Hand-over note, after visiting a start-up that fits people who have lost the right hand below the elbow.

They need a powered prosthetic right hand with its forearm section, for bench demonstrations and first fittings. Wearers are already waiting. They expect about 50 a year and will ask for changes after each round of fittings. It has to be cheap for a powered hand.

What it must do:
- Move each finger and the thumb separately, wrap round odd shapes, close in a fist, and hold a card or key.
- Go from open to fist in under 1 s.
- Carry a 100 g object across two fingers, palm up: 50 g at each fingertip.
- Survive a stubbed finger: 50 N pushing a straight fingertip backward.
- Keep a grasp for minutes in a room at 35 °C. Indoor, dry use.

Size and mass:
- At most 360 mm long and 165 mm wide with the thumb spread.
- Forearm at most 90 mm across; palm at most 36 mm thick, the thumb's root aside.
- At most 500 g, without the limb socket.

What it must fit:
- The plates of the limb socket, the bench stand and the test arm's adapter all fit the ISO 9409-1-40-4-M6 pattern: four M6 screws on a 40 mm circle, a 25 mm pilot and a 6 mm pin. The hand bolts on by its forearm end.
- Supply is 5 V, 4 A, from an adapter or a battery pack, through a 5.5 x 2.1 mm plug, centre positive. One switch must cut all power to the drives.
- Their muscle sensor has its own cell and talks Bluetooth. No wire may run from the skin to the hand. Their programmer wants to load new gestures over USB.

Service: fitters work in clinics. They want to reach the drives without tools, and to replace any broken piece with ordinary hand tools.

**Design reasoning**

**What the brief asks of the structure**

The stubbed finger sets the structure. I take the 50 N at the very end of the longest finger. With segments of 30, 30 and 29.5 mm, that is 89.5 mm from the knuckle pin, 178 mm from the wrist and 324 mm from the mounting face. The moments are 4.5 N m at the knuckle, 8.9 N m at the wrist and 16 N m at the end.

The payload is gentler. 50 g at 80.5 mm from the knuckle is 40 N mm, and the finger's weight and its return spring add about 20.

**Where the motors go**

A motor at every joint means fourteen. At 23 g each they weigh 322 g, most of the 500 g allowed. One motor per digit gives five and 115 g.

I choose a small bus servo with a 34 x 20 x 23 mm case, metal gears, current limit, encoder and thermometer. A plain hobby servo is cheaper, but it reports neither load nor temperature, and this hand has to hold a grasp for minutes.

Servos in the palm would keep the lines short. But case, horn and spool stack to 23 + 3 + 8.6 = 34.6 mm, and two walls of only 1 mm already pass the 36 mm limit. So they go in the forearm. Side by side they need 100 mm against 90 allowed. I stand four in two columns of two and lay the thumb's across the foot. The bed that holds them is then 46 mm wide, 56 over its screw ears, and 93 mm high.

**One line, three joints**

A 0.8 mm braided line runs from each spool to the fingertip. A line alone would curl whichever joint resists least, often the tip first. So a fixed-length tie runs behind each joint but the last and in front of the next, and the joints close together. When one segment touches an object its tie goes slack and the rest wrap on. A shock cord along the back opens the digit.

At the joints the line touches only rounds: a drum about each pin and a 3 mm radius lip on either side. Its arm at the knuckle is 4.2 mm straight and 5.6 mm in a fist. The payload therefore needs 60 / 4.2 = 14 N. The line runs to the hand in a PTFE-lined steel sheath, which I expect to pass four fifths of the pull, so the spool gives about 18 N at 3.15 mm radius: 0.06 N m against 0.18 rated.

At rated torque the spool pulls 57 N and the digit gets about 45 N. That makes 0.19 N m at the straight knuckle, and about 0.13 N m at the middle and tip joints on arms of 3 and 2.9 mm, before friction at the lips and the cord's pull. The payload asks only 25 and 10 N mm of those two, plus the cord. A fist takes about 17 mm of line, or 310 degrees of spool; at 480 degrees a second that is 0.65 s. A larger spool would be faster and pull less.

The joints turn on hardened 3 mm pins, knurled into one cheek of a fork and free in a tongue. Straight, a heel on the tongue meets the fork's floor. At the middle joint the heel is 4 mm from the pin: 3.0 N m makes 740 N on about 20 mm², or 37 MPa. PETG yields near 50. The same heel at the knuckle would see 56 MPa, so there it stands out behind the finger, 7.5 mm from the pin, and carries 600 N at 26 MPa.

**The thumb**

A sixth servo for the thumb's swing would cost mass and room. The wearer sets it by hand instead. The thumb's fork turns on a disc between two eyes of the palm, and two disc springs press it with 155 N. With friction of 0.3 at radii of 5.8 and 2.3 mm that holds 0.38 N m, so it slips at 4.5 N sideways on the thumb's end, 85 mm out. Its root joint has a line arm from 3 to 7 mm, so 0.14 N m when straight and more as it closes. The thumb closes across the plane of the fingers, onto the side of the index finger. That holds a card or key, but gives up a pinch from pad to pad.

**Forearm and wrist**

The forearm tapers from 77 x 72 mm to 58 x 57 mm. The wrist end is a solid 8 mm deck with two M3 screws into the palm. A tapered guide locates the palm and keeps the five sheaths side by side. Tilting about the palm's back edge, the front screw sees about 350 N, so that insert needs a pull test.

At the other end the lid carries the ISO pattern. The shell tilts on the back edges of its rear bosses, 30 mm behind the two front screws: 16 N m makes 530 N, about 270 N each. Each boss runs into the wall through a gusset that rises three times as far as it reaches in.

The back opens for service. Screws would be simplest, but the fitters want no tools. Four swing levers hold the rear cover, each with a split clip that snaps through a window in it. I expect about 4 N to shut one and 8 N to open it.

**Making fifty a year**

With some two dozen shapes, and changes after each round, moulds would never pay back. I print most of them in PETG. Finger segments lie palm side down, so that the layers run along the finger. The forearm shell is printed solid. The servo bed is ASA because it touches the warm motors. The levers and the thumb fork have no good face to lie on, and a spool's 5.5 mm core must be as strong across its layers as along them, so these are sintered in PA12. Pin holes are reamed. Screws, pins, inserts, servos and connectors are bought.

**Wiring**

The jack feeds a rocker switch that cuts the whole supply, then a fused carrier board with a small wireless controller module. Five keyed three-wire leads share one servo bus. At their limits the servos draw 5 x 0.7 = 3.5 A, and the module 0.1 A: 3.6 A, inside the 4 A supply. A diode keeps USB from feeding the motors. Each lead has 60 mm of slack, so the lid comes off with the board still plugged in.

**Assembly and service**

Each finger is pinned to its own lug with its line, ties and cord threaded, then plugged into the palm and screwed. The palm goes onto the forearm before the servo bed covers its screws. Then come the bed, the lid with the board, the lines, wound on by their servos, and the covers. The spools face the rear opening, so a line can be re-knotted there. A servo change means taking the hand off its socket and the lines off their spools, then taking out the bed's four screws, and the lid's four to reach the servo's plug.

**Check against the brief**

- Length 324 mm of 360, width 148 mm of 165 with the thumb spread, forearm about 81 mm of 90 over the levers, palm 32 mm of 36 thick: met.
- Mass: about 400 g estimated, of 500 allowed, to be weighed.
- Separate digits, wrapping grasp, fist: met by layout. Key grip: I estimate 4.7 N at rated torque, to be tested; the tips are bare plastic and may want pads.
- Fist in 0.65 s against 1 s: met at the servo's catalogue speed, to be timed with cord and friction.
- 50 g at a fingertip: met, at a third of rated torque.
- 50 N stub: the heels hold, but I expect the palm's front wall under the lug to be at its limit. I have to work out the bending of this 2.7 mm wall and thicken it if it fails; the palm has 4 mm to spare. To be tested. The thumb takes only about 20 N backward, so I must ask the start-up whether the 50 N covers it too, and a lasting load on a finger should stay below 29 N.
- Grasp for minutes at 35 °C: holding takes current, as there is no brake. The cover has 990 mm² of vents, which suit indoor, dry use only. I estimate 67 °C at the cases with all five at rated torque, against a cut-out at 70, so a grasp is held at two thirds of the rated current, where I estimate 54 °C, and the controller eases the current from 55 °C. To be tested; if the grip fades, the vents must grow.
- ISO mounting (four M6 inserts on a 40 mm circle, 25 mm pilot, 6 mm pin hole), plug and single switch: met as drawn, but the printed pilot and pin hole have no play and must be finished to fit the plates. Bluetooth, which spares any wire from the skin, and USB come with the controller module, to be tested with its program.
- Drives reached without tools: met for the spools, the lines and the servos' screws; a servo itself comes out only with the bed, which takes a hexagon key. Whether that is access enough is a question for the fitters. Pieces replaceable with hand tools: met if spares come with their pin holes reamed and their inserts set.
- Cheap for a powered hand: not costed; the five servos are the item to watch. The parts have to be priced, and the start-up asked for its ceiling.

design.py (build123d, millimetres) builds the pieces and their assembly, and ends with product, the parts list, where each made piece names the folder of its shop programs. Its other words: bodies: what moves as one, the first standing still; joins: how the copies of a body hold; joints: a tree, each at 0 in the pose drawn; stops: copies that meet at the end of a range; couples: gears, screws, belts and cables; cables: drawn only; order: each copy with the way it comes from, and how far; show: about six seconds of the product at work; limbs: a latch, tab or flap that bends as part of its piece; yearly: how many are made in a year; spec: the ratings, loads, sizes and flows of such a product; drives: what moves each axis; tools: tool points with their payload. Part 1 of 3:

FILE: design.py
"""Printed, tendon-driven right hand on a forearm that holds its five servos and their controller."""

import cmath
import functools
import math

from build123d import *


# ---------------------------------------------------------------- fits and fastenings
PLAY = 0.2  # a side, between printed pieces
LEAD_IN = 0.4
INSERT_LENGTH = 4
M3_CLEAR, M3_INSERT, M3_SINK = 3.4, 4.0, 6.8
M25_CLEAR, M25_INSERT, M25_BORE = 2.7, 3.5, 5.0
TAPPING_PILOT, TAPPING_CLEAR = 1.9, 2.4
M2_CLEAR, M2_BORE = 2.2, 4.6

# ---------------------------------------------------------------- fingers
FINGER_WIDE, FINGER_THICK = 17.5, 12.4
FINGER_FLAT = 7.4  # the flat on the palm side and on the back
FINGER_BEVEL = (7.4, 3.6)  # where the bevel meets the round side
KNUCKLE_R = FINGER_THICK / 2
FORK_FLOOR = 6.5  # from the pin to the floor of a fork, and to the shoulders of a tongue
TONGUE_WIDE = 9.4
FORK_GAP = TONGUE_WIDE + 2 * PLAY
# This strip of a tongue's end, from and to behind the pin, stops the joint when it is straight. 50 N backward on the middle fingertip put 600 N on the knuckle's
#   (26 MPa, and 28 on the pin's holes) and 740 N on the middle joint's (37 MPa)
HEEL = {"knuckle": (5.7, 9.7), "middle": (2.6, 5.4), "tip": (1.5, 4.3), "thumb": (2.6, 5.4)}
HEEL_BEVEL = 2.5
HUMP_CREST, HUMP_LONG = 4, 13  # the knuckle on a root's back, which meets the lug's heel
CHEEK_EASED = 4.6  # from here outward the cheeks' inner edges are chamfered
SLOT_WIDE, SLOT_BACK, SLOT_FLOOR = 4, 3, 0.5
PIN_D, PIN_LENGTH = 3, 17
KNURL_D, KNURL_ROOT, KNURL_LONG, KNURL_TEETH = 3.15, 2.85, 3, 12  # at one end; it bites into one cheek
PIN_TIGHT, PIN_FREE = 3, 3.2
LINE_D, TIE_D, CORD_D = 0.8, 0.5, 1.6  # the cord as stretched; 2 when slack
CHANNEL_D, WAY_WIDE = 2, 2.4  # line, cord and ties run through a segment in one upright slit
# The line touches only rounds: a drum about each pin, and a lip on each side of it. Its arm is 4.2, 3 and 2.9 at the straight knuckle, middle and tip joint,
#   and 5.6, 4.3 and 3.9 in a fist; at the thumb's root 3 to 7. Centres are y and z from the pin, with the tongue below it and the fork above
LIP_R, DRUM_LEAST = 3, 2.3
DRUM = {"knuckle": (3, (-0.6, 0.8)), "middle": (2.5, (0, 0.7)), "tip": (3, (0.6, 0.4)), "thumb": (2.5, (0, 0.7))}  # radius and centre
TONGUE_LIP = {"knuckle": (-7.1, -5.7), "middle": (-5.1, -5.9), "tip": (-4.4, -5.9), "thumb": (-7.2, -7.6)}
FORK_LIP, THUMB_FORK_LIP = (-4.6, 8.7), (-7.5, 8.1)
CORD_ROOF = {"knuckle": 5.3, "middle": 4.6, "tip": 5.3, "thumb": 4.6}  # cord and tie ride on the back of the drum, under this
CORD_OFFSET = 4.1  # its hole in a tip and in the thumb's fork
TIE_ASIDE, TIE_HOLE, TIE_PILOT = 0.9, 1.2, 6.6
TIE_KNOT, TIE_KNOT_X = (2.2, 3), 6.5  # a pocket in the far shoulder of a finger's link
TIE_SCREW, TIE_BORE, TIE_COIL = (-4.3, 3), 4.8, 1.6  # x and y of the head's seat, sunk in the back of a root, and the radius of the turns under it
DOME = [(9, 1, 1), (5.5, 0.94, 1), (4, 0.86, 0.9), (2.5, 0.72, 0.74), (1.2, 0.53, 0.53), (0.4, 0.32, 0.32), (0, 0.12, 0.12)]  # from the tip: width, thickness
KNOT_Y, KNOT_DEEP = -1.75, 6  # a tie's knot lies in the end of the tip
LINE_NECK = (1.4, 1.5)  # the line's knot lies behind this neck, under the cord's, in an open pocket in the tip's back
POCKET_D, POCKET_DEEP, POCKET_BACK = 4.6, 8.6, 11.5
LUG_LENGTH, LUG_SCREW = 22, (1.7, 18)  # below the knuckle pin; the screw stands to one side
LUG_CORD = (-2.2, 3.4)  # x and y at which the cord leaves the lug, on the other
ROOT_LONG, ROOT_SHORT = 30, 28
TIP_LONG, TIP_SHORT, THUMB_TIP = 29.5, 25, 32
LINKS = {
    "index": (ROOT_SHORT, 27.5, TIP_LONG),
    "middle": (ROOT_LONG, 30, TIP_LONG),
    "ring": (ROOT_LONG, 26.5, TIP_SHORT),
    "little": (ROOT_SHORT, 25, TIP_SHORT),
    "thumb": (32, THUMB_TIP),
}
FINGERS = ("index", "middle", "ring", "little")
JOINTS = {**dict.fromkeys(FINGERS, ("knuckle", "middle", "tip")), "thumb": ("thumb", "tip")}
KNUCKLE_Y = -5
KNUCKLES = {"index": (45.7, 231.3, 3.8, 0), "middle": (22.2, 234.3, -0.5, 0), "ring": (2.8, 231, 0, -7), "little": (-17.2, 225.5, 0, -7)}  # x, z, splay, turn
JOINT_RANGE = 92  # here the floor of a fork comes down on its tongue
FIST = {"index": (83, 80, 76), "middle": (85, 81, 78), "ring": (90, 83, 78), "little": (85, 82, 79), "thumb": (70, 69)}  # a fingertip reaches the palm; the ties give these shares within 3 degrees
CURLED = ("ring", "little")
POSE = {digit: angles if digit in CURLED else (0,) * len(angles) for digit, angles in FIST.items()}

# ---------------------------------------------------------------- forearm
ARM_LENGTH = 146
ARM_END, ARM_WRIST = (77, 72), (58, 57)  # width and depth
WALL, DECK = 2.5, 8  # the deck carries the palm's screws out to the wall
SEAM_Y, OPENING_TOP = 9, 134  # the rear opening
LIP_THICK, LIP_DEEP = 1.4, 3
LID_THICK = 6
LID_SCREWS = [(side * x, y) for side in (-1, 1) for x, y in ((30.3, 3), (19, -22.8))]
BOSS_D, LID_BOSS_HIGH = 8.5, 10
LID_GUSSET = (12, 36)  # run and rise: a long taper leads each lid screw's pull into the wall
PANEL_Y, PANEL_THICK, PANEL_TOP = 28, 2, 39.5  # the flat socket panel
SWITCH_X, JACK_X, PANEL_ROW = -7.5, 11.5, 30
SWITCH_HOLE, JACK_HOLE = (19.2, 12.9), 8.2  # KCD1 rocker; 5.5 x 2.1 jack with an M8 thread
USB_WINDOW, USB_HIGH = (13, 9), 4.4  # takes the body of a micro USB plug
VENT, VENT_PITCH, VENT_COUNT, VENT_Z = (24, 2), 4.5, 7, (56, 87, 118)  # air goes in low and out high through the rear cover
# The end face bolts to the plate of a limb socket, a stand or an arm's adapter: ISO 9409-1-40-4-M6
MOUNT_CIRCLE, MOUNT_PILOT, MOUNT_PIN = 40, (25, 4), (6, 6)  # diameter and depth
M6_INSERT, M6_INSERT_LENGTH, MOUNT_BOSS_D, MOUNT_HOLE_DEEP, MOUNT_BOSS_TOP = 7, 7, 11, 7.5, 8.5

# ---------------------------------------------------------------- latch levers
LATCH_Z = {"lower": 29, "upper": 68}
LATCH_FROM, LATCH_TO, LATCH_RISE = -20, 38, 52  # degrees round the forearm at hub and tip, and the tip's height over the hub
LATCH_HUB_D, LATCH_TIP_D = 8.5, 7
LATCH_UNDER, LATCH_OVER = 1.1, 5  # the hub's faces, over the shell
LATCH_ARM = ((8.4, 1.3, 4.9), (6.6, 1.5, 4.3))  # width, inner and outer face at hub and tip
LATCH_SINK = 1.6
SLEEVE_BORE, SLEEVE_D, SLEEVE_LONG = 2.6, 3.5, 3  # the screw is tight on this sleeve
LATCH_PAD, LATCH_PAD_D = 0.4, 8  # the washer's seat on the shell
WAVE_BORE, WAVE_D = 3.7, 8  # a wave washer, 1.2 high when free, holds the lever against the screw's head with 30 N
LATCH_SWING = 45  # frees the rear cover
LATCH_END = {"lower": 105, "upper": 57}  # here a lever runs onto the shell, or onto the shut lever below it
# Under each tip a split clip swings through a window in the rear cover and snaps out behind it. Each prong bends 0.4 (1.3% strain, 2 N):
#   4 N on the tip shuts the lever and 8 N opens it
CLIP_WIDE, CLIP_THICK, CLIP_WINDOW, CLIP_WALL = 3.6, 3, 3.9, 1.6
CLIP_SLIT, CLIP_ROOT, CLIP_CATCH, CLIP_LONG = 1.2, 1.4, 8.4, 11.2  # the last three from the skin inward
CLIP_BARB, CLIP_LAND, CLIP_NOSE = 0.55, 0.3, 3.1

# ---------------------------------------------------------------- palm
PALM_FRONT, PALM_BACK, PALM_SEAM = -14, 18, 10
PALM_WALL = 2.6
# Round the palm from the wrist: x and z of the front face's edge, of the widest line and of the crown on the back.
PALM_ROWS = [
    ((-17.5, 140), (-27, 140), (-15, 140)),
    ((-21.5, 155), (-31.7, 155), (-19.5, 155)),
    ((-25.5, 171), (-34.4, 171), (-22.5, 170)),
    ((-28, 187), (-35.2, 187), (-23, 183)),
    ((-28.3, 201), (-33.8, 201), (-21.5, 193)),
    ((-25, 211), (-28.5, 212), (-17.5, 199)),
    ((-17, 216.5), (-18, 217.5), (-11, 203)),
    ((-3, 221), (-3, 221.8), (0, 206)),
    ((12, 224.5), (12, 225.2), (12, 208)),
    ((24.5, 226.2), (24.5, 226.8), (22, 208.5)),
    ((37, 224.8), (37.5, 225.4), (31, 208)),
    ((48.5, 221), (49.5, 221.8), (39, 205.5)),
    ((54.5, 215), (56, 216.3), (43.5, 202)),
    ((56.2, 207), (57.8, 207.5), (45.5, 198)),
    ((56.2, 194), (57.9, 194), (46, 192)),
    ((56.2, 179), (57.9, 179), (45.5, 185)),
]
PALM_HEEL = [((28, 148.5), (28, 148.5), (18, 155)), ((28, 140), (28, 140), (18, 140))]  # the straight edges under the thumb
PALM_LEVELS = (-1, -0.47, -0.14, -0.01, 0, 0.02, 0.14), (0.14, 0.45, 1)  # before and behind the seam: front (-1), widest line (0), crown (1)
WRIST_BLOCK, FOOT_HIGH = 12, 3
PORT_Y, PORT_GUIDE, PORT_GUIDE_IN, PORT_TAPER = 8, (26, 13), 6, 1.6  # the wrist guide: size, depth in the palm, tapered ends
PORT_GUIDE_DOWN = 4  # its depth in the deck
PORT_SLANT = 21  # the liners lean towards the palm side as they pass the wrist
WRIST_SCREWS = [(-18, -5), (17.5, 10)]
SOCKET_WALL, SOCKET_BACK, SOCKET_END = 2.2, 3, 8  # round each knuckle lug
CLAMP_AT, CLAMP_TOP = (3.8, 26), 2.4  # under each lug a screw clamps the knuckle's tie
KNOT_ROOM = 5.2  # beside it the cord's knot bears on the lug's end
COVER_POSTS = [(-17.5, 167), (-7, 197), (33.5, 203)]
COVER_POST_D, COVER_POST_TOP = 7.5, 14.5
COVER_PILOT, COVER_PILOT_D = 1.5, 8.2  # the cover's seats on the posts

# ---------------------------------------------------------------- thumb swivel
BEVEL_AT, BEVEL_SLANT, BEVEL_TILT, BEVEL_TOP = (23.5, 177.5), 45, 45, 206.5
RIB_FIRST, RIB_THICK, RIB_GAP, RIB_PROUD, RIB_LENGTH, RIB_SLOT_DEEP = 8, 3, 6, 2.2, 60, 3
EYE_OUT, EYE_R, EYE_BLEND, EYE_RING_D, EYE_RING_HIGH, EYE_ROUND = 3.8, 6.8, 7, 10.5, 0.8, 0.7
SWIVEL_SINK = 2
LINE_HOLE_AT, LINE_HOLE_AIM, LINE_HOLE_LONG = 3.5, 20, 2.6  # the hole points at the fork when that is swivelled so far; the thumb's liner ends behind it
LINE_HOLE_THROAT, LINE_HOLE_FLARE = (1.2, 2), 2.2  # its diameter and depth, and the length of the trumpet before it
LINER_BOSS_D = 6.5
DISC_R, DISC_PLAY = 8.5, 0.3  # the disc bears on the front rib; the play is behind it
DISC_RELIEF = (8.8, 0.4)  # it bears outside this diameter only
BUSH_BORE, BUSH_D, BUSH_LONG = 2.7, 6, 4  # slides in the rear eye and carries the springs' force to the disc
SPRING_BORE, SPRING_D, SPRING_THICK, SPRING_FREE, SPRING_SQUEEZE = 3.2, 8, 0.4, 0.6, 0.12  # two disc springs, rim to rim: 155 N
SPRING_HIGH = SPRING_FREE - SPRING_SQUEEZE
NUT_ROOM_D, NUT_ROOM = 10, 14  # a groove behind the rear eye lets the springs, the nut and its socket in
FORK_THROAT = 1.6
FORK_SCREW = (5, 4.2, 8.5)  # the top of a boss on the back of the neck, on which a screw clamps the thumb's tie
TOOTH_R, TOOTH_ANGLE = 11.5, 30  # the tooth that ends the swivel's travel
THUMB_HINGE, FORK_BASE = 21, 2.8
FORK_TAB, FORK_TAB_BLEND = (2.8, 6.5), 1.5
THUMB_ANGLE, SWIVEL_TRAVEL = 36.5, 60

# ---------------------------------------------------------------- drives
SERVO_CASE, SERVO_SHAFT_IN = (34, 20, 23), 9.5  # XC330
SERVO_MIDDLE = SERVO_SHAFT_IN - SERVO_CASE[0] / 2
SERVO_HOLES, SERVO_PILOT = (30, 16), (1.6, 6)
HORN_D, HORN_HIGH, HORN_CIRCLE, HORN_THREAD, HORN_RECESS = 16, 3, 12, 3.5, (5, 1.5)  # four holes M2
# At 5 V, in N m and degrees a second. Rated is a fifth of the 0.93 at which the motor stalls; the peak is the current limit stored in each servo.
SERVO_RATED, SERVO_PEAK, SERVO_SPEED = 0.18, 0.35, 480
SPOOL_CORE, SPOOL_D, SPOOL_BASE, SPOOL_NECK, SPOOL_GROOVE, SPOOL_FLANGE = 5.5, 7.8, 2, 2.6, 2.4, 1.6
SPOOL_FLANK = SPOOL_BASE + SPOOL_NECK
SPOOL_HIGH = SPOOL_FLANK + SPOOL_GROOVE + SPOOL_FLANGE
SPOOL_KNOT, SPOOL_SLIT, DEAD_WRAP = (3, 2.6), 1, 360  # the line's knot is dropped into the spool's end, and one turn never unwinds
WIRE_D, SUPPLY_WIRE_D = 1.1, 1.5
LINER_D, LINER_HOLE, LINER_SEAT, LINER_BEND = 3, 3.2, 6, 12  # coiled steel sheath, lined with PTFE to a bore of 1.4
LINE_R = (SPOOL_CORE + LINE_D) / 2
LINE_IN_LUG, NECK_Y = TONGUE_LIP["knuckle"][0] + LIP_R + LINE_D / 2, FORK_LIP[0] + LIP_R + CHANNEL_D / 2
# The thumb's servo lies across the foot of two columns. Each line leaves its spool on the inner side, and all five run up side by side.
LANES = ("little", "ring", "thumb", "middle", "index")
SERVO_Y, SERVO_FOOT, SERVO_GAP, LINE_PITCH = 6.5, 40, 1.5, 4
COLUMN_X = 2 * LINE_PITCH + LINE_R
ROW_Z = [SERVO_FOOT + SERVO_CASE[1] + SERVO_GAP + SERVO_SHAFT_IN + k * (SERVO_CASE[0] + SERVO_GAP) for k in (0, 1)]
SERVOS = {"little": (-COLUMN_X, ROW_Z[1]), "ring": (-COLUMN_X, ROW_Z[0]), "thumb": (LINE_R, SERVO_FOOT + SERVO_CASE[1] / 2),
          "middle": (COLUMN_X, ROW_Z[0]), "index": (COLUMN_X, ROW_Z[1])}  # x and z of the shafts
SPOOL_Y = SERVO_Y + HORN_HIGH
LINE_Y = SPOOL_Y + SPOOL_FLANK + SPOOL_GROOVE / 2
BED_FRONT, BED_PLATE, BED_BACK, BED_TO, BED_WALL = SERVO_Y - 2.5, SERVO_Y + 3, SPOOL_Y + SPOOL_HIGH, 121, 1.6
HORN_WELL_D, HORN_WELL_TOP = HORN_D + 0.8, SPOOL_Y + SPOOL_BASE + 2
WELL_D, TUNNEL_D, TUNNEL_OPEN = SPOOL_D + 0.8, 1.6, 6  # the gap round a spool is narrower than its line, so a slack line stays in the groove
EAR_D, EAR_THICK, EAR_HOLE = 5.8, 4, 3.1  # ISO 273 coarse, as bed and shell shrink differently
BED_SCREWS = [(side * 25, z) for side in (-1, 1) for z in (45, 72)]
BED_NOTCH = (11, 8)  # room for the clip of each latch
LEDGE_R, LEDGE_DEEP = 3.2, 7.5

# ---------------------------------------------------------------- controller
SUPPLY_VOLTS, SUPPLY_AMPS, SERVO_PEAK_AMPS = 5, 4, 0.7
BOARD_Z, BOARD_THICK = 10.4, 1.6
BOARD_TOP = BOARD_Z + BOARD_THICK
BOARD_HALF = [(8, -29), (25, -7), (25, 19), (19, 25.5)]
BOARD_SCREWS = [(-21.7, 4), (21.7, 4), (-5, -23)]
BOARD_BOSS_D = 6
HEADER_PITCH, HEADER_BASE, HEADER_HIGH, HEADER_PIN, PLUG_HIGH = 2.54, 3.2, 11.7, 7.5, 12.8  # KK 254
HEADERS = {"thumb": (14, -10), "middle": (14, -2.7), "index": (14, 4.6), "little": (-14, -10), "ring": (-14, -2.7), "supply": (-14, 4.6)}
PLUG_TOP, CONTACT_Z = BOARD_TOP + HEADER_BASE + PLUG_HIGH, BOARD_TOP + HEADER_BASE + HEADER_PIN

UP = (Align.CENTER, Align.CENTER, Align.MIN)
DOWN = (Align.CENTER, Align.CENTER, Align.MAX)
FAR = 200


# ================================================================ places
def polar(radius, degrees):
    return radius * math.cos(math.radians(degrees)), radius * math.sin(math.radians(degrees))


def spot(place, x=0, y=0, z=0):
    return (place * Pos(x, y, z)).position


def way(place, x=0, y=0, z=0):
    return spot(place, x, y, z) - place.position


def from_behind(x, y, z):
    """A place whose Z points out of the back of the hand."""
    return Plane((x, y, z), x_dir=(1, 0, 0), z_dir=(0, 1, 0)).location


def arm_half(z, inset=0):
    return [(end + (wrist - end) * z / ARM_LENGTH) / 2 - inset for end, wrist in zip(ARM_END, ARM_WRIST)]


def on_arm(side, degrees, z):
    """A place on the forearm's skin, Z out of it and Y up its slope; degrees count from the side towards the back."""
    (a, b), (c, s) = arm_half(z), polar(1, degrees)
    here = Vector(side * a * c, b * s, z)
    a_up, b_up = arm_half(z + 1)
    up = Vector(side * a_up * c, b_up * s, z + 1) - here
    across = Vector(-side * a * s, b * c, 0) * side
    out = across.cross(up)
    return Plane(here, x_dir=up.cross(out), z_dir=out).location


def latch_place(side, level, share=0):
    """The skin under a latch lever, from its hub (0) to its tip (1)."""
    return on_arm(side, LATCH_FROM + (LATCH_TO - LATCH_FROM) * share, LATCH_Z[level] + LATCH_RISE * share)


def latch_clip(side, level):
    """The clip lies along the tip's own path, Z the way it goes in and X along the pivot, so that a pull on the cover can't lift it out."""
    pivot, tip = latch_place(side, level), latch_place(side, level, 1).position
    axis, arm = way(pivot, z=side), tip - pivot.position
    ahead = arm.rotate(Axis((0, 0, 0), axis), math.degrees(CLIP_LONG / arm.cross(axis).length))
    return Plane(tip, x_dir=way(pivot, z=1), z_dir=ahead - arm).location


def lever_place(side, level):
    """A lever's pivot, with Y the way its clip goes in."""
    pivot = latch_place(side, level)
    return Plane(pivot.position, x_dir=way(latch_clip(side, level), z=1).cross(way(pivot, z=1)), z_dir=way(pivot, z=1)).location


# The bevel under the thumb: X up its front edge, Y out of it, Z down its face, along the swivel's axis.
BEVEL = Pos(BEVEL_AT[0], PALM_FRONT, BEVEL_AT[1]) * Rot(0, -BEVEL_SLANT, 0) * Rot(-90 - BEVEL_TILT, 0, 0)
SWIVEL = BEVEL * Pos(0, EYE_OUT, RIB_FIRST + RIB_THICK + RIB_GAP / 2)
THUMB_FORK = SWIVEL * Rot(0, 0, THUMB_ANGLE) * Plane((0, 0, 0), x_dir=(0, 1, 0), z_dir=(1, 0, 0)).location
FORK_FOOT = THUMB_HINGE - FORK_FLOOR - FORK_BASE
LINE_IN_FORK = THUMB_FORK_LIP[0] + LIP_R + LINE_D / 2
# The thumb's line leaves the palm here, along Z.
LINE_HOLE = BEVEL * Plane((0, 0, LINE_HOLE_AT), z_dir=Vector(*polar(FORK_FOOT, THUMB_ANGLE + LINE_HOLE_AIM), RIB_FIRST + RIB_THICK + RIB_GAP / 2 + LINE_IN_FORK)
                          + Vector(0, EYE_OUT, -LINE_HOLE_AT)).location
# The swivel's bolt goes in from the front; bush, springs and nut follow the disc.
BOLT_SEAT = BEVEL * Pos(0, EYE_OUT, RIB_FIRST - EYE_RING_HIGH + SWIVEL_SINK) * Rot(180, 0, 0)
BUSH_END = SWIVEL * Pos(0, 0, RIB_GAP / 2 - DISC_PLAY + BUSH_LONG)
MOUNT_HOLES = [polar(MOUNT_CIRCLE / 2, 45 + 90 * k) for k in range(4)]
HORN_HOLES = [polar(HORN_CIRCLE / 2, 45 + 90 * k) for k in range(4)]


def base(digit):
    """The first hinge of a digit: X along its pin, Z along the straight digit, -Y to the palm side."""
    if digit == "thumb":
        return THUMB_FORK * Pos(0, 0, THUMB_HINGE)
    x, z, splay, turn = KNUCKLES[digit]
    return Pos(x, KNUCKLE_Y, z) * Rot(0, splay, 0) * Rot(0, 0, turn)


def links(digit):
    """The places of a digit's segments, each at the pin that it turns on."""
    place, places = base(digit), []
    for length, angle in zip(LINKS[digit], POSE[digit]):
        places.append(place * Rot(angle, 0, 0))
        place = places[-1] * Pos(0, 0, length)
    return places


def fork_lip(joint):
    return THUMB_FORK_LIP if joint == "thumb" else FORK_LIP


def flat(y, z):
    """A point in the plane of a digit, as a complex number: along it, and towards the palm side."""
    return complex(z, -y)


def taut(rounds):
    """A taut line past rounds, each (centre, radius, body); the radius is negative where the line passes on the palm side.
    Gives the rounds that it touches, and its heading from each to the next."""
    ways = [cmath.rect(1, cmath.phase(b[0] - a[0]) + math.asin((a[1] - b[1]) / abs(b[0] - a[0]))) for a, b in zip(rounds, rounds[1:])]
    wraps = [cmath.phase(b / a) * math.copysign(1, one[1]) for one, a, b in zip(rounds[1:], ways, ways[1:])]
    if min(wraps, default=0) < 0:
        slack = 1 + wraps.index(min(wraps))
        return taut(rounds[:slack] + rounds[slack + 1:])
    return rounds, ways


def line_taken(joint, angle):
    """The line that one joint takes up between straight and that angle."""
    lip, (drum, centre) = LIP_R + LINE_D / 2, DRUM[joint]

    def span(degrees):
        turn = math.radians(degrees)
        rounds, ways = taut([(flat(*TONGUE_LIP[joint]), lip, None), (flat(*centre), -drum - LINE_D / 2, None), (flat(*fork_lip(joint)) * cmath.rect(1, turn), lip, None)])
        straight = sum(((b[0] - a[0]) / along).real for a, b, along in zip(rounds, rounds[1:], ways))
        on_drum = cmath.phase(ways[0] / ways[-1])
        return straight + lip * (turn + on_drum) + (drum + LINE_D / 2) * on_drum
    return span(0) - span(angle)


def spool_turn(digit, angles):
    return math.degrees(sum(map(line_taken, JOINTS[digit], angles)) / LINE_R)


def winding(digit):
    """1 where a line leaves its spool on the little finger's side, -1 where on the thumb's."""
    return int(math.copysign(1, SERVOS[digit][0]))


def servo_place(digit):
    """On the face of the case, with the horn along Z."""
    return from_behind(SERVOS[digit][0], SERVO_Y, SERVOS[digit][1]) * Rot(0, 0, 0 if digit == "thumb" else 90)


def spool_place(digit):
    """X points at the slit in which the line begins."""
    return from_behind(SERVOS[digit][0], SPOOL_Y, SERVOS[digit][1]) * Rot(0, 0, 90 + winding(digit) * (90 - DEAD_WRAP - spool_turn(digit, POSE[digit])))


def servo_screws(digit):
    """On the bed's plate, over the two holes of the case that lie away from the lines; the thumb's servo takes two across its corners, so that one holds the edge that its line would lift."""
    sides = (1, -1) if digit == "thumb" else (-winding(digit),) * 2
    return [servo_place(digit) * Pos(SERVO_MIDDLE + end * SERVO_HOLES[0] / 2, side * SERVO_HOLES[1] / 2, BED_PLATE - SERVO_Y) for end, side in zip((-1, 1), sides)]


def line_x(digit):
    return (LANES.index(digit) - 2) * LINE_PITCH


def tunnel(digit):
    """Where a line leaves its spool, and where it enters its liner."""
    x, z = SERVOS[digit]
    return Vector(x - winding(digit) * LINE_R, LINE_Y, z), Vector(line_x(digit), LINE_Y, BED_TO - LINER_SEAT)


def liner_seat(digit):
    """The floor of the socket in the palm on which a digit's liner ends, Z towards the digit."""
    if digit == "thumb":
        return LINE_HOLE * Pos(0, 0, -LINE_HOLE_LONG)
    return base(digit) * Pos(0, LINE_IN_LUG, LINER_SEAT - LUG_LENGTH - SOCKET_END)


def lug_screw(finger):
    return base(finger) * from_behind(LUG_SCREW[0], KNUCKLE_R + SOCKET_BACK, -LUG_SCREW[1])


def tie_screws(digit):
    """Where each tie of a digit begins: in the palm and in the root, or on the thumb's fork."""
    if digit == "thumb":
        return [THUMB_FORK * from_behind(*FORK_SCREW)]
    return [base(digit) * from_behind(CLAMP_AT[0], CLAMP_TOP, -CLAMP_AT[1]), links(digit)[0] * from_behind(*TIE_SCREW, LINKS[digit][0] / 2)]


# ================================================================ features that several pieces share
def hole(diameter, depth, lead_in=LEAD_IN, above=1):
    """A hole down from z = 0 with a chamfered mouth."""
    r = diameter / 2
    with BuildPart() as tool:
        with BuildSketch(Plane.XZ):
            Polygon((0, -depth), (r, -depth), (r, -lead_in), (r + lead_in, 0), (r + lead_in, above), (0, above), align=None)
        revolve(axis=Axis.Z)
    return tool.part


def insert_hole(diameter, clear, depth):
    """The seat of a heat-set insert, and room for the screw's tip under it."""
    with BuildPart() as tool:
        add(hole(diameter, INSERT_LENGTH + 1, 0.3, 0.1))
        Cylinder(clear / 2, depth, align=DOWN)
    return tool.part


def through_hole(diameter, length, lead_in=LEAD_IN):
    """A hole about the origin, along Z, chamfered at both mouths."""
    r, h = diameter / 2, length / 2
    with BuildPart() as tool:
        with BuildSketch(Plane.XZ):
            Polygon((0, -h - 0.1), (r + lead_in + 0.1, -h - 0.1), (r, lead_in - h), (r, h - lead_in), (r + lead_in + 0.1, h + 0.1), (0, h + 0.1), align=None)
        revolve(axis=Axis.Z)
    return tool.part


def trumpet(throat, before, after):
    """A hole about Z that opens both ways from its throat at the origin, with the radius of the lips."""
    r = throat / 2 + LIP_R
    with BuildPart() as tool:
        with BuildSketch(Plane.XZ):
            Polygon((0, -before), (r, -before), (r, after), (0, after), align=None)
            with Locations((r, 0)):
                Circle(LIP_R, mode=Mode.SUBTRACT)
        revolve(axis=Axis.Z)
    return tool.part


def block(x, y, z):
    """A box between two values on each axis."""
    return Solid.make_box(x[1] - x[0], y[1] - y[0], z[1] - z[0], Plane((x[0], y[0], z[0])))


ALL = (-FAR, 2 * FAR)


# ================================================================ fingers
def finger_section(z, wide=1, thick=1):
    flat, side, high = FINGER_FLAT / 2 * wide, FINGER_WIDE / 2 * wide, KNUCKLE_R * thick
    x, y = FINGER_BEVEL[0] * wide, FINGER_BEVEL[1] * thick
    with BuildSketch(Plane.XY.offset(z)) as section:
        with BuildLine():
            for s in (1, -1):
                Polyline((s * x, s * y), (s * flat, s * high), (-s * flat, s * high), (-s * x, s * y))
                ThreePointArc((-s * x, s * y), (-s * side, 0), (-s * x, -s * y))
        make_face()
    return section.sketch


@functools.cache
def fork_cut():
    """What goes from a bar to leave two round cheeks about a pin at the origin; the bar goes on along +Z."""
    with BuildPart() as tool:
        with BuildSketch(Plane.YZ):
            Rectangle(2 * FINGER_THICK, FINGER_THICK, align=(Align.CENTER, Align.MAX))
            Circle(KNUCKLE_R, mode=Mode.SUBTRACT)
        extrude(amount=FINGER_WIDE, both=True)
        with BuildSketch(Plane.XZ):
            half, mouth = FORK_GAP / 2, KNUCKLE_R - 2 * LEAD_IN
            Polygon((-half, FORK_FLOOR), (-half, -mouth), (-half - 2 * LEAD_IN, -FORK_FLOOR - 1), (half + 2 * LEAD_IN, -FORK_FLOOR - 1), (half, -mouth), (half, FORK_FLOOR), align=None)
        extrude(amount=FINGER_THICK, both=True)
        add(through_hole(PIN_TIGHT, FINGER_WIDE, 0.3).rotate(Axis.Y, 90))
    return tool.part


@functools.cache
def finger_fork_cut():
    """A fork in a bevelled bar, whose cheeks would otherwise end in sharp edges."""
    with BuildPart() as tool:
        add(fork_cut())
        with BuildSketch(Plane.XY.offset(FORK_FLOOR)):
            half, flare = FORK_GAP / 2, KNUCKLE_R - CHEEK_EASED
            Polygon((-half, CHEEK_EASED), (half, CHEEK_EASED), (half + flare, KNUCKLE_R), (-half - flare, KNUCKLE_R), align=None)
            mirror(about=Plane.XZ)
        extrude(amount=2 * FORK_FLOOR, dir=(0, 0, -1))
    return tool.part


@functools.cache
def drum(joint):
    """The round about a pin at the origin, across the tongue's slot."""
    with BuildPart() as body:
        with BuildSketch(Plane.YZ):
            Circle(DRUM_LEAST)
            with Locations(DRUM[joint][1]):
                Circle(DRUM[joint][0])
        extrude(amount=SLOT_WIDE, both=True)
    return body.part


@functools.cache
def tongue_cut(joint):
    """What goes from a bar to leave a slotted tongue with its drum and heel about a pin at the origin; the bar goes on along -Z."""
    heel_from, heel_to = HEEL[joint]
    with BuildPart() as slot:
        add(block((-WAY_WIDE / 2, WAY_WIDE / 2), (0, CORD_ROOF[joint]), (0, FINGER_THICK)))
        add(block((-SLOT_WIDE / 2, SLOT_WIDE / 2), (-FINGER_THICK, SLOT_FLOOR), (0, FINGER_THICK)))
        add(block((-SLOT_WIDE / 2, SLOT_WIDE / 2), (-FINGER_THICK, -PIN_FREE / 2), (-SLOT_BACK, 0)))
        add(drum(joint), mode=Mode.SUBTRACT)
    with BuildPart() as tool:
        with BuildSketch(Plane.YZ):
            with BuildLine():
                RadiusArc((-KNUCKLE_R, 0), (0, KNUCKLE_R), KNUCKLE_R)
                Polyline((0, KNUCKLE_R), (heel_from - LEAD_IN, KNUCKLE_R), (heel_from, FORK_FLOOR), (heel_to, FORK_FLOOR), (max(heel_to, KNUCKLE_R), HEEL_BEVEL),
                         (FINGER_THICK, HEEL_BEVEL), (FINGER_THICK, FINGER_THICK), (-FINGER_THICK, FINGER_THICK), (-FINGER_THICK, 0), (-KNUCKLE_R, 0))
            make_face()
        extrude(amount=FINGER_WIDE, both=True)
        for x in ((TONGUE_WIDE / 2, FINGER_WIDE), (-FINGER_WIDE, -TONGUE_WIDE / 2)):
            add(block(x, (-FINGER_THICK, FINGER_THICK), (-FORK_FLOOR, FINGER_THICK)))
        add(slot.part)
        add(through_hole(PIN_FREE, TONGUE_WIDE, 0.3).rotate(Axis.Y, 90))
    return tool.part


def slit(near, far, ends, roofs, wide=WAY_WIDE):
    """The line's way through a segment, between two ends in z: its floor runs from one lip to the other, whose centres are near and far."""
    with BuildPart() as tool:
        with BuildSketch(Plane.YZ):
            Polygon((near[0], ends[0]), (roofs[0], ends[0]), (roofs[1], ends[1]), (far[0], ends[1]), align=None)
            SlotCenterPoint((Vector(near) + Vector(far)) / 2, far, 2 * LIP_R, mode=Mode.SUBTRACT)
        extrude(amount=wide / 2, both=True)
    return tool.part


def slanted_channel(start, end, diameter):
    """A way from one point to another, which runs out past both."""
    along = Vector(end) - Vector(start)
    return Solid.make_cylinder(diameter / 2, along.length + 2 * LEAD_IN, Plane(Vector(start) - along.normalized() * LEAD_IN, z_dir=along))


def far_end(cut, length):
    return cut.mirror(Plane.XY.offset(length / 2))


def root_tie_hole(length):
    """From the slit of a root to the head of its tie screw."""
    x, y = TIE_SCREW[0], TIE_SCREW[1] + TIE_D / 2
    return (-TIE_ASIDE, y, length / 2 + TIE_BORE), (x + TIE_COIL, y, length / 2)


def link_tie_hole(length):
    """From the near lip of a finger's link to the knot in its far shoulder."""
    y, z = TONGUE_LIP["middle"]
    return (TIE_ASIDE, y + LIP_R + TIE_HOLE / 2, 1 - z), (TIE_KNOT_X, 0, length - FORK_FLOOR - TIE_KNOT[1])


def root_segment(length):
    (lip_y, lip_z), (hump_from, hump_to), roof = FORK_LIP, HEEL["knuckle"], CORD_ROOF["knuckle"]
    with BuildPart() as root:
        extrude(finger_section(-FORK_FLOOR), length + 2 * FORK_FLOOR)
        for z, crest, top in ((FORK_FLOOR, HUMP_CREST, hump_to), (FORK_FLOOR + HUMP_LONG, FINGER_FLAT - 1, KNUCKLE_R)):
            with BuildSketch(Plane.XY.offset(z)):
                Polygon((-FINGER_FLAT / 2, hump_from), (FINGER_FLAT / 2, hump_from), (crest / 2, top), (-crest / 2, top), align=None)
        loft()
        add([finger_fork_cut(), far_end(finger_fork_cut(), length)], mode=Mode.SUBTRACT)
        add(slit(FORK_LIP, (lip_y, length - lip_z), (FORK_FLOOR, length - FORK_FLOOR), (roof, roof)), mode=Mode.SUBTRACT)
        add(slanted_channel(*root_tie_hole(length), TIE_HOLE), mode=Mode.SUBTRACT)
        with Locations(from_behind(*TIE_SCREW, length / 2)):
            Cylinder(TIE_BORE / 2, KNUCKLE_R, align=UP, mode=Mode.SUBTRACT)
            add(hole(TAPPING_PILOT, TIE_PILOT, 0.2, 0.1), mode=Mode.SUBTRACT)
    return root.part


def middle_segment(digit):
    length, (near, far) = LINKS[digit][-2], JOINTS[digit][-2:]
    (near_y, near_z), (far_y, far_z) = TONGUE_LIP[near], TONGUE_LIP[far]
    with BuildPart() as inside:
        add(slit((near_y, -near_z), (far_y, length + far_z), (0, length), (CORD_ROOF[near], CORD_ROOF[far])))
        add([drum(near).mirror(Plane.XY), drum(far).moved(Pos(0, 0, length))], mode=Mode.SUBTRACT)
    with BuildPart() as middle:
        extrude(finger_section(-FORK_FLOOR - 1), length + 2 * FORK_FLOOR + 2)
        add([tongue_cut(near).mirror(Plane.XY), tongue_cut(far).moved(Pos(0, 0, length))], mode=Mode.SUBTRACT)
        add(inside.part, mode=Mode.SUBTRACT)
        if digit in FINGERS:
            add(slanted_channel(*link_tie_hole(length), TIE_HOLE), mode=Mode.SUBTRACT)
            with Locations((TIE_KNOT_X, 0, length - FORK_FLOOR)):
                Cylinder(TIE_KNOT[0] / 2, TIE_KNOT[1], align=DOWN, mode=Mode.SUBTRACT)
    return middle.part


def fingertip(length):
    dome = [finger_section(length - back, wide, thick) for back, wide, thick in DOME]
    pocket, floor = length - POCKET_BACK, FORK_LIP[0] + LIP_R
    neck = pocket - POCKET_D / 2 - LINE_NECK[1]
    with BuildPart() as tip:
        extrude(finger_section(-FORK_FLOOR), length + FORK_FLOOR - DOME[0][0])
        loft(dome[:2])
        loft(dome[1:])
        add(finger_fork_cut(), mode=Mode.SUBTRACT)
        add(slit(FORK_LIP, (FORK_LIP[0], length), (FORK_FLOOR, neck), (floor + CHANNEL_D,) * 2), mode=Mode.SUBTRACT)
        with Locations(Pos(0, CORD_OFFSET, FORK_FLOOR) * Rot(180, 0, 0)):
            add(hole(WAY_WIDE, pocket - FORK_FLOOR, 0.3, 0.1), mode=Mode.SUBTRACT)
        with Locations((0, NECK_Y, neck)):
            Cylinder(LINE_NECK[0] / 2, pocket - neck, align=UP, mode=Mode.SUBTRACT)
        with Locations((0, KNOT_Y, length - KNOT_DEEP)):
            Cylinder(TIE_HOLE / 2, POCKET_BACK - KNOT_DEEP, align=DOWN, mode=Mode.SUBTRACT)
            Cylinder(CHANNEL_D / 2, KNOT_DEEP, align=UP, mode=Mode.SUBTRACT)
        with Locations(from_behind(0, KNUCKLE_R, pocket)):
            Hole(POCKET_D / 2, POCKET_DEEP)
    return tip.part


def make_long_finger_root():
    return root_segment(ROOT_LONG)


def make_short_finger_root():
    return root_segment(ROOT_SHORT)


def make_index_finger_link():
    return middle_segment("index")


def make_middle_finger_link():
    return middle_segment("middle")


def make_ring_finger_link():
    return middle_segment("ring")


def make_little_finger_link():
    return middle_segment("little")


def make_thumb_link():
    return middle_segment("thumb")


def make_long_finger_tip():
    return fingertip(TIP_LONG)


def make_short_finger_tip():
    return fingertip(TIP_SHORT)


def make_thumb_tip():
    return fingertip(THUMB_TIP)


def make_knuckle_lug():
    # Each lug is plugged into the palm with its finger on it, as its neighbours would bar the pin and the reamer
    heel, (lip_y, lip_z) = HEEL["knuckle"][1], TONGUE_LIP["knuckle"]
    with BuildPart() as lug:
        add(block((-TONGUE_WIDE / 2, TONGUE_WIDE / 2), (-KNUCKLE_R, KNUCKLE_R), (-LUG_LENGTH, FORK_FLOOR + 1)))
        chamfer(lug.edges().filter_by(Axis.Z) + lug.edges().group_by(Axis.Z)[0], LEAD_IN)
        # The heel stands out behind the finger, with a gusset down to the palm
        with BuildSketch(Plane.YZ):
            Polygon((0, -KNUCKLE_R), (KNUCKLE_R - LEAD_IN, -KNUCKLE_R), (heel, HEEL_BEVEL), (heel, FORK_FLOOR), (0, FORK_FLOOR), align=None)
        extrude(amount=TONGUE_WIDE / 2, both=True)
        add(tongue_cut("knuckle"), mode=Mode.SUBTRACT)
        add(slit((lip_y, -2 * LUG_LENGTH), (lip_y, lip_z), (-LUG_LENGTH, -SLOT_BACK), (lip_y + LIP_R + CHANNEL_D,) * 2, CHANNEL_D), mode=Mode.SUBTRACT)
        with BuildSketch(Plane.XZ.offset(-LUG_CORD[1])):
            Polygon((-WAY_WIDE / 2, 0), (LUG_CORD[0] - WAY_WIDE / 2, -LUG_LENGTH), (LUG_CORD[0] + WAY_WIDE / 2, -LUG_LENGTH), (WAY_WIDE / 2, 0), align=None)
        extrude(amount=WAY_WIDE / 2, both=True, mode=Mode.SUBTRACT)
        with Locations(from_behind(LUG_SCREW[0], KNUCKLE_R, -LUG_SCREW[1])):
            add(hole(TAPPING_PILOT, 7.2), mode=Mode.SUBTRACT)
    return lug.part


def make_thumb_fork():
    """The swivel's axis is Y; the thumb's first pin lies along X, at THUMB_HINGE."""
    throat = THUMB_HINGE - THUMB_FORK_LIP[1]
    with BuildPart() as disc:
        with BuildSketch(Plane.XZ.offset(RIB_GAP / 2)):
            Circle(DISC_R)
            Rectangle(2 * DISC_R, FORK_FOOT + 1, align=(Align.CENTER, Align.MIN))
            Polygon((0, 0), *(polar(TOOTH_R, -90 + k * TOOTH_ANGLE / 2) for k in (-1, 0, 1)), align=None)
        extrude(amount=DISC_PLAY - RIB_GAP)
        chamfer(disc.edges().filter_by(Plane.XZ), 0.3)
        with Locations(Rot(90, 0, 0) * Pos(0, 0, RIB_GAP / 2)):
            CounterBoreHole(M25_CLEAR / 2, DISC_RELIEF[0] / 2, DISC_RELIEF[1])
    with BuildPart() as tab:
        with BuildSketch(Plane.XY.offset(FORK_FOOT)):
            with Locations((FINGER_WIDE / 2, KNUCKLE_R - FORK_TAB[1] / 2)):
                RectangleRounded(2 * FORK_TAB[0], FORK_TAB[1], 2)
        extrude(amount=FORK_BASE + FORK_TAB_BLEND)
        with BuildSketch(Plane.XZ):
            with Locations((FINGER_WIDE / 2, FORK_FOOT + FORK_BASE)):
                RectangleRounded(FINGER_WIDE, FINGER_WIDE, FORK_TAB_BLEND, align=(Align.MIN, Align.MIN))
        extrude(amount=FINGER_THICK, both=True, mode=Mode.SUBTRACT)
    with BuildPart() as fork:
        add(block((-FINGER_WIDE / 2, FINGER_WIDE / 2), (-KNUCKLE_R, KNUCKLE_R), (FORK_FOOT, THUMB_HINGE + FORK_FLOOR)))
        add(far_end(fork_cut(), THUMB_HINGE), mode=Mode.SUBTRACT)
        add(tab.part)
        add(disc.part)
        with Locations((0, THUMB_FORK_LIP[0] + LIP_R + FORK_THROAT / 2, throat)):
            add(trumpet(FORK_THROAT, throat - FORK_FOOT, FORK_FOOT + FORK_BASE - throat), mode=Mode.SUBTRACT)
        with Locations((0, CORD_OFFSET, FORK_FOOT + FORK_BASE / 2)):
            add(through_hole(WAY_WIDE, FORK_BASE, 0.3), mode=Mode.SUBTRACT)
        with Locations(from_behind(*FORK_SCREW)):
            Cylinder(TIE_BORE / 2, FORK_SCREW[1], align=DOWN)
            add(hole(TAPPING_PILOT, TIE_PILOT, 0.2, 0.1), mode=Mode.SUBTRACT)
    return fork.part


def wrist_taper(play):
    """The wrist guide's outside, about the face between forearm and palm; with play, its seat and the ports beyond."""
    low, high = PLAY - PORT_GUIDE_DOWN, PORT_GUIDE_IN
    levels = [(low - play, PORT_TAPER), (low + PORT_TAPER - play, 0), (high - PORT_TAPER + play, 0), (high + play, PORT_TAPER)]
    with BuildPart() as body:
        for z, inset in levels:
            with BuildSketch(Plane.XY.offset(z)):
                SlotOverall(*(size + 2 * (play - inset) for size in PORT_GUIDE))
        loft(ruled=True)
        if play:
            extrude(body.faces().sort_by(Axis.Z)[-1], WRIST_BLOCK - high + 2, dir=way(Rot(PORT_SLANT, 0, 0), z=1))
            extrude(body.faces().sort_by(Axis.Z)[0], DECK - PORT_GUIDE_DOWN + 1, dir=way(Rot(PORT_SLANT, 0, 0), z=-1))
    return body.part


def make_wrist_guide():
    # Locates the palm on the forearm and keeps the five liners side by side
    with BuildPart() as guide:
        add(wrist_taper(0))
        with BuildSketch(Plane(Pos(0, 0, (PORT_GUIDE_IN - PORT_GUIDE_DOWN) / 2) * Rot(PORT_SLANT, 0, 0))):
            SlotCenterToCenter(line_x(LANES[-1]) - line_x(LANES[0]), LINER_HOLE)
        extrude(amount=PORT_GUIDE_IN + PORT_GUIDE_DOWN, both=True, mode=Mode.SUBTRACT)
    return guide.part


# ================================================================ palm
def palm_section(y, level, inset):
    def between(row):
        end = Vector(*row[0 if level < 0 else 2])
        return Vector(*row[1]) + (end - Vector(*row[1])) * abs(level)

    outline = [between(row) for row in PALM_ROWS + PALM_HEEL]
    points = []
    for before, here, after in zip(outline[-1:] + outline, outline, outline[1:] + outline[:1]):
        a, b = (here - before).normalized(), (after - here).normalized()
        inward = Vector(a.Y + b.Y, -a.X - b.X) / (1 + a.dot(b))
        points.append(here + inward * inset)
    with BuildSketch(Plane.XZ.offset(-y)) as section:
        with BuildLine():
            add(Edge.make_spline(points[:len(PALM_ROWS)], parameters=list(range(len(PALM_ROWS)))))
            Polyline(*points[len(PALM_ROWS) - 1:], points[0])
        make_face()
    return section.sketch


@functools.cache
def palm_body(back=False, hollow=False):
    """The palm's skin, or the room inside it, before or behind the seam."""
    wall = hollow * PALM_WALL
    start, end = (PALM_SEAM, PALM_BACK - wall) if back else (PALM_FRONT + wall, PALM_SEAM)
    step = (end - start) / (len(PALM_LEVELS[back]) - 1)
    sections = [palm_section(start + k * step, level, wall) for k, level in enumerate(PALM_LEVELS[back])]
    with BuildPart() as body:
        loft(sections)
    return body.part


def past_bevel(depth=0):
    """All that lies outside a face so deep under the thumb's bevel."""
    return block((-FAR, FAR), (-depth, FAR), (-FAR, FAR)).moved(BEVEL)


def thumb_rib(start, eye_r):
    with BuildPart() as rib:
        with BuildSketch(Plane.XY.offset(start)) as outline:
            with Locations((0, EYE_OUT)):
                Circle(eye_r)
            with Locations((0, RIB_PROUD)):
                Rectangle(RIB_LENGTH, RIB_PROUD + 1, align=(Align.CENTER, Align.MAX))
            fillet([v for v in outline.vertices() if abs(v.Y - RIB_PROUD) < 0.01 and abs(v.X) < 2 * eye_r], EYE_BLEND)
        extrude(amount=RIB_THICK)
        fillet([e for e in rib.edges().group_by(Axis.Z)[0] if e.center().Y > RIB_PROUD - 0.01], EYE_ROUND)
    return rib.part.moved(BEVEL)

@functools.cache
def palm_room():
    """The hollow of the palm, less all that stands in it."""
    slot_top, slot_end = RIB_FIRST + RIB_THICK, RIB_FIRST + RIB_THICK + RIB_GAP
    with BuildPart() as room:
        add(palm_body(hollow=True))
        add([past_bevel(PALM_WALL), block(ALL, ALL, (0, ARM_LENGTH + WRIST_BLOCK))], mode=Mode.SUBTRACT)
        # Backing for the thumb's slot and for the pocket of its disc
        add(block((-RIB_LENGTH / 2 - 2, RIB_LENGTH / 2 + 2), (-RIB_SLOT_DEEP - 2, 0), (slot_top - 2, FAR)).moved(BEVEL), mode=Mode.SUBTRACT)
        with Locations(SWIVEL):
            Cylinder(TOOTH_R + 2.4, slot_end - slot_top + 4.4, mode=Mode.SUBTRACT)
        for finger in FINGERS:
            side = TONGUE_WIDE / 2 + SOCKET_WALL
            with Locations(base(finger)):
                add(block((-side, side), (-FINGER_THICK, KNUCKLE_R + SOCKET_BACK), (-LUG_LENGTH, 0)), mode=Mode.SUBTRACT)
                add(block((-side, side), (-FINGER_THICK, CLAMP_TOP), (-LUG_LENGTH - SOCKET_END, -LUG_LENGTH)), mode=Mode.SUBTRACT)
        with Locations(liner_seat("thumb")):
            Cylinder(LINER_BOSS_D / 2, 2 * LINER_SEAT, mode=Mode.SUBTRACT)
    return room.part


def make_palm():
    slot_top, slot_end = RIB_FIRST + RIB_THICK, RIB_FIRST + RIB_THICK + RIB_GAP
    with BuildPart() as bevel:
        add(past_bevel())
        split(bisect_by=Plane.XY.offset(BEVEL_TOP), keep=Keep.BOTTOM)
        split(bisect_by=Plane.XY.offset(ARM_LENGTH + FOOT_HIGH))
        extrude(bevel.faces().filter_by(Plane.XY).sort_by(Axis.Z)[0], 2 * FOOT_HIGH)
    with BuildPart() as mouth:
        add(trumpet(LINE_HOLE_THROAT[0], 0, LINE_HOLE_FLARE))
        extrude(mouth.faces().sort_by(Axis.Z)[-1], LINE_HOLE_FLARE / 2)
    with BuildPart() as eye_ring:
        Cylinder(EYE_RING_D / 2, 2 * EYE_RING_HIGH)
        fillet(eye_ring.edges().group_by(Axis.Z)[0], EYE_ROUND)
    with BuildPart() as posts:
        with Locations(*[from_behind(x, COVER_POST_TOP, z) for x, z in COVER_POSTS]):
            Cylinder(COVER_POST_D / 2, COVER_POST_TOP - PALM_FRONT - 1, align=DOWN)
        chamfer(posts.edges().group_by(Axis.Y)[-1], LEAD_IN)
        add(past_bevel(1), mode=Mode.SUBTRACT)
    with BuildPart() as palm:
        add(palm_body(back=True))
        split(bisect_by=Plane.XY.offset(ARM_LENGTH + WRIST_BLOCK), keep=Keep.BOTTOM)
        add(palm_body())
        add(bevel.part, mode=Mode.SUBTRACT)
        add(palm_room(), mode=Mode.SUBTRACT)
        add(posts.part)
        # The two ribs and their eyes, and the slot between them
        add([thumb_rib(RIB_FIRST, EYE_R), thumb_rib(slot_end, EYE_R - 1)])
        with Locations(BEVEL * Pos(0, EYE_OUT, RIB_FIRST)):
            add(eye_ring.part)
        with BuildSketch(Plane(SWIVEL)):
            with Locations((0, -EYE_OUT - RIB_SLOT_DEEP)):
                Rectangle(RIB_LENGTH, FAR, align=(Align.CENTER, Align.MIN))
            Circle(DISC_R + 2 * PLAY)
            with BuildLine():
                stop = THUMB_ANGLE + SWIVEL_TRAVEL + 180 + TOOTH_ANGLE / 2
                sweep_of_tooth = CenterArc((0, 0), TOOTH_R + 2 * PLAY, 180, stop - 180)
                Polyline(sweep_of_tooth @ 1, (0, 0), sweep_of_tooth @ 0)
            make_face()
        extrude(amount=RIB_GAP / 2, both=True, mode=Mode.SUBTRACT)
        with Locations(BOLT_SEAT):
            Cylinder(M25_BORE / 2, SWIVEL_SINK, align=UP, mode=Mode.SUBTRACT)
            Cylinder(M25_CLEAR / 2, RIB_THICK, align=DOWN, mode=Mode.SUBTRACT)
        with Locations(BEVEL * Pos(0, EYE_OUT, slot_end + RIB_THICK)):
            add(hole(BUSH_D + PLAY, RIB_THICK, 0.3, 0.1), mode=Mode.SUBTRACT)
            Cylinder(NUT_ROOM_D / 2, NUT_ROOM, align=UP, mode=Mode.SUBTRACT)
        # A socket for the end of each liner, and the line's way on from there
        with Locations(*[liner_seat(digit) for digit in LANES]):
            Cylinder(LINE_HOLE_THROAT[0] / 2, LINE_HOLE_LONG, align=UP, mode=Mode.SUBTRACT)
            add(hole(LINER_HOLE, LINER_SEAT, 0.3).moved(Pos(0, 0, -LINER_SEAT) * Rot(180, 0, 0)), mode=Mode.SUBTRACT)
        with Locations(LINE_HOLE * Pos(0, 0, -LINE_HOLE_THROAT[1])):
            add(mouth.part, mode=Mode.SUBTRACT)
        # The wrist: the guide's seat with the port for the liners, and the inserts
        split(bisect_by=Plane.XY.offset(ARM_LENGTH))
        with Locations((0, PORT_Y, ARM_LENGTH)):
            add(wrist_taper(PLAY), mode=Mode.SUBTRACT)
        chamfer(palm.faces().sort_by(Axis.Z)[0].inner_wires()[0].edges(), LEAD_IN)
        with Locations(*[Pos(x, y, ARM_LENGTH) * Rot(180, 0, 0) for x, y in WRIST_SCREWS]):
            add(insert_hole(M3_INSERT, M3_CLEAR, 9), mode=Mode.SUBTRACT)
        with Locations(*[from_behind(x, COVER_POST_TOP, z) for x, z in COVER_POSTS]):
            add(insert_hole(M3_INSERT, M3_CLEAR, 8), mode=Mode.SUBTRACT)
        # The knuckles: a socket for each lug, room for the cheeks and for the cord's knot, and the tie's screw
        for finger in FINGERS:
            wide, thick, cheeks = TONGUE_WIDE / 2 + PLAY / 2, KNUCKLE_R + PLAY / 2, FINGER_WIDE / 2 + 2 * PLAY
            with Locations(base(finger)):
                add(block((-wide, wide), (-thick, thick), (-LUG_LENGTH - PLAY / 2, 0)), mode=Mode.SUBTRACT)
                add(block((-cheeks, cheeks), (-FINGER_THICK, FORK_FLOOR + 1), (-FORK_FLOOR, 0)), mode=Mode.SUBTRACT)
                with Locations((*LUG_CORD, -LUG_LENGTH)):
                    Box(KNOT_ROOM, KNOT_ROOM, SOCKET_END, align=DOWN, mode=Mode.SUBTRACT)
            with Locations(lug_screw(finger)):
                Cylinder(TAPPING_CLEAR / 2, SOCKET_BACK + 1, align=DOWN, mode=Mode.SUBTRACT)
            with Locations(tie_screws(finger)[0]):
                add(hole(TAPPING_PILOT, TIE_PILOT, 0.2, 0.1), mode=Mode.SUBTRACT)
    return palm.part


def make_palm_cover():
    # The back of the hand
    seats = [from_behind(x, COVER_POST_TOP, z) for x, z in COVER_POSTS]
    with BuildPart() as cover:
        add(palm_body(back=True))
        add(palm_body(back=True, hollow=True), mode=Mode.SUBTRACT)
        split(bisect_by=Plane.XY.offset(ARM_LENGTH + WRIST_BLOCK + PLAY))
        with Locations(*[seat * Pos(0, 0, -COVER_PILOT) for seat in seats]):
            Cylinder(COVER_PILOT_D / 2 + 1.4, COVER_PILOT + 2, align=UP)
        with Locations(*[seat * Pos(0, 0, -COVER_PILOT) * Rot(180, 0, 0) for seat in seats]):
            add(hole(COVER_PILOT_D, COVER_PILOT, 0.3, 0.1), mode=Mode.SUBTRACT)
        with Locations(*[from_behind(x, PALM_BACK, z) for x, z in COVER_POSTS]):
            CounterSinkHole(M3_CLEAR / 2, M3_SINK / 2, depth=PALM_BACK - PALM_SEAM, counter_sink_angle=90)
    return cover.part


# ================================================================ forearm
@functools.cache
def arm_body(inset=0, start=0, end=ARM_LENGTH):
    with BuildPart() as body:
        for z in (start, end):
            with BuildSketch(Plane.XY.offset(z)):
                Ellipse(*arm_half(z, inset)[::-1], rotation=90)
        loft(ruled=True)
    return body.part


LATCHES = [(side, level) for level in LATCH_Z for side in (-1, 1)]


def make_forearm_shell():
    pivots = [latch_place(*latch) * Pos(0, 0, LATCH_PAD) for latch in LATCHES]
    with BuildPart() as bosses:
        # Bosses for the lid and ledges for the bed, each with a gusset that needs no support
        for x, y in LID_SCREWS:
            with BuildSketch(Plane((x, y, LID_THICK), x_dir=(x, y, 0), z_dir=(0, 0, 1))) as foot:
                with Locations((BOSS_D / 2, 0)):
                    SlotCenterToCenter(BOSS_D, BOSS_D)
            column = extrude(amount=LID_BOSS_HIGH)
            extrude(column.faces().sort_by(Axis.Z)[-1], math.hypot(*LID_GUSSET), dir=Vector(x, y, 0).normalized() * LID_GUSSET[0] + Vector(0, 0, LID_GUSSET[1]))
        for x, z in BED_SCREWS:
            side, r = math.copysign(1, x), LEDGE_R
            with BuildSketch(Plane.XZ.offset(-BED_FRONT)):
                Polygon(*[(x - side * r, z - r), (x + side * 4 * r, z - r), (x + side * 4 * r, z + 6 * r), (x - side * r, z + r)][::int(side)], align=None)
            extrude(amount=LEDGE_DEEP)
        add(arm_body(WALL / 2), mode=Mode.INTERSECT)
    with BuildPart() as shell:
        add(arm_body())
        add(arm_body(WALL, -1, ARM_LENGTH - DECK), mode=Mode.SUBTRACT)
        add(bosses.part)
        add(block(ALL, (SEAM_Y, FAR), (-1, OPENING_TOP)), mode=Mode.SUBTRACT)
        with Locations(*pivots):
            Cylinder(LATCH_PAD_D / 2, 6.5, align=DOWN)
            add(insert_hole(M25_INSERT, M25_CLEAR, 7), mode=Mode.SUBTRACT)
        with Locations(*[Pos(x, y, LID_THICK) * Rot(180, 0, 0) for x, y in LID_SCREWS]):
            add(insert_hole(M3_INSERT, M3_CLEAR, 8.5), mode=Mode.SUBTRACT)
        with Locations(*[from_behind(x, BED_FRONT, z) for x, z in BED_SCREWS]):
            add(insert_hole(M25_INSERT, M25_CLEAR, LEDGE_DEEP - 1.2), mode=Mode.SUBTRACT)
        # The deck takes the wrist guide and the palm's two screws
        with Locations((0, PORT_Y, ARM_LENGTH)):
            add(wrist_taper(PLAY), mode=Mode.SUBTRACT)
        with Locations(*[(x, y, ARM_LENGTH) for x, y in WRIST_SCREWS]):
            Hole(M3_CLEAR / 2, DECK)
        chamfer(shell.edges().group_by(Axis.Z)[-1], LEAD_IN)
    return shell.part


def make_rear_cover():
    # Closes the opening over the servos
    low, high, clips = PANEL_TOP + PLAY, OPENING_TOP - PLAY, [latch_clip(*latch) for latch in LATCHES]

    def edge(z):
        a, b = arm_half(z, WALL)
        return a * math.sqrt(1 - (SEAM_Y / b) ** 2) - PLAY

    def strip(y, out):
        with BuildSketch(Plane.XZ.offset(-y)) as face:
            Polygon((edge(low) - LIP_THICK, low), (edge(low) + out, low), (edge(high) + out, high), (edge(high) - LIP_THICK, high), align=None)
            mirror(about=Plane.YZ)
        return face.sketch

    with BuildPart() as inside:
        extrude(strip(SEAM_Y, 1), 8, dir=(0, 1, 0))
        add(block(ALL, (PANEL_Y - PANEL_THICK, FAR), (low, low + PANEL_THICK)))
        with Locations(*[clip * Pos(0, 0, CLIP_CATCH) for clip in clips]):
            Box(CLIP_WINDOW + 2 * CLIP_WALL, CLIP_WINDOW + 2 * CLIP_WALL, CLIP_LONG, align=DOWN)
        add(arm_body(WALL / 2), mode=Mode.INTERSECT)
    with BuildPart() as cover:
        add(arm_body())
        add(arm_body(WALL, -1, ARM_LENGTH - DECK), mode=Mode.SUBTRACT)
        add(block(ALL, (SEAM_Y, FAR), (low, high)), mode=Mode.INTERSECT)
        add(inside.part)
        extrude(strip(SEAM_Y, 0), LIP_DEEP, dir=(0, -1, 0))
        chamfer([e for e in cover.edges().group_by(Axis.Y)[0] if e.length > LIP_DEEP], LEAD_IN)
        with Locations(*clips):
            Box(CLIP_WINDOW, CLIP_WINDOW, 2 * CLIP_CATCH, mode=Mode.SUBTRACT)
        with BuildSketch(Plane.XZ.offset(-SEAM_Y)):
            with Locations(*[(0, z) for z in VENT_Z]):
                with GridLocations(VENT_PITCH, 0, VENT_COUNT, 1):
                    SlotOverall(*VENT, rotation=90)
        extrude(amount=-ARM_END[1] / 2, mode=Mode.SUBTRACT)
    return cover.part
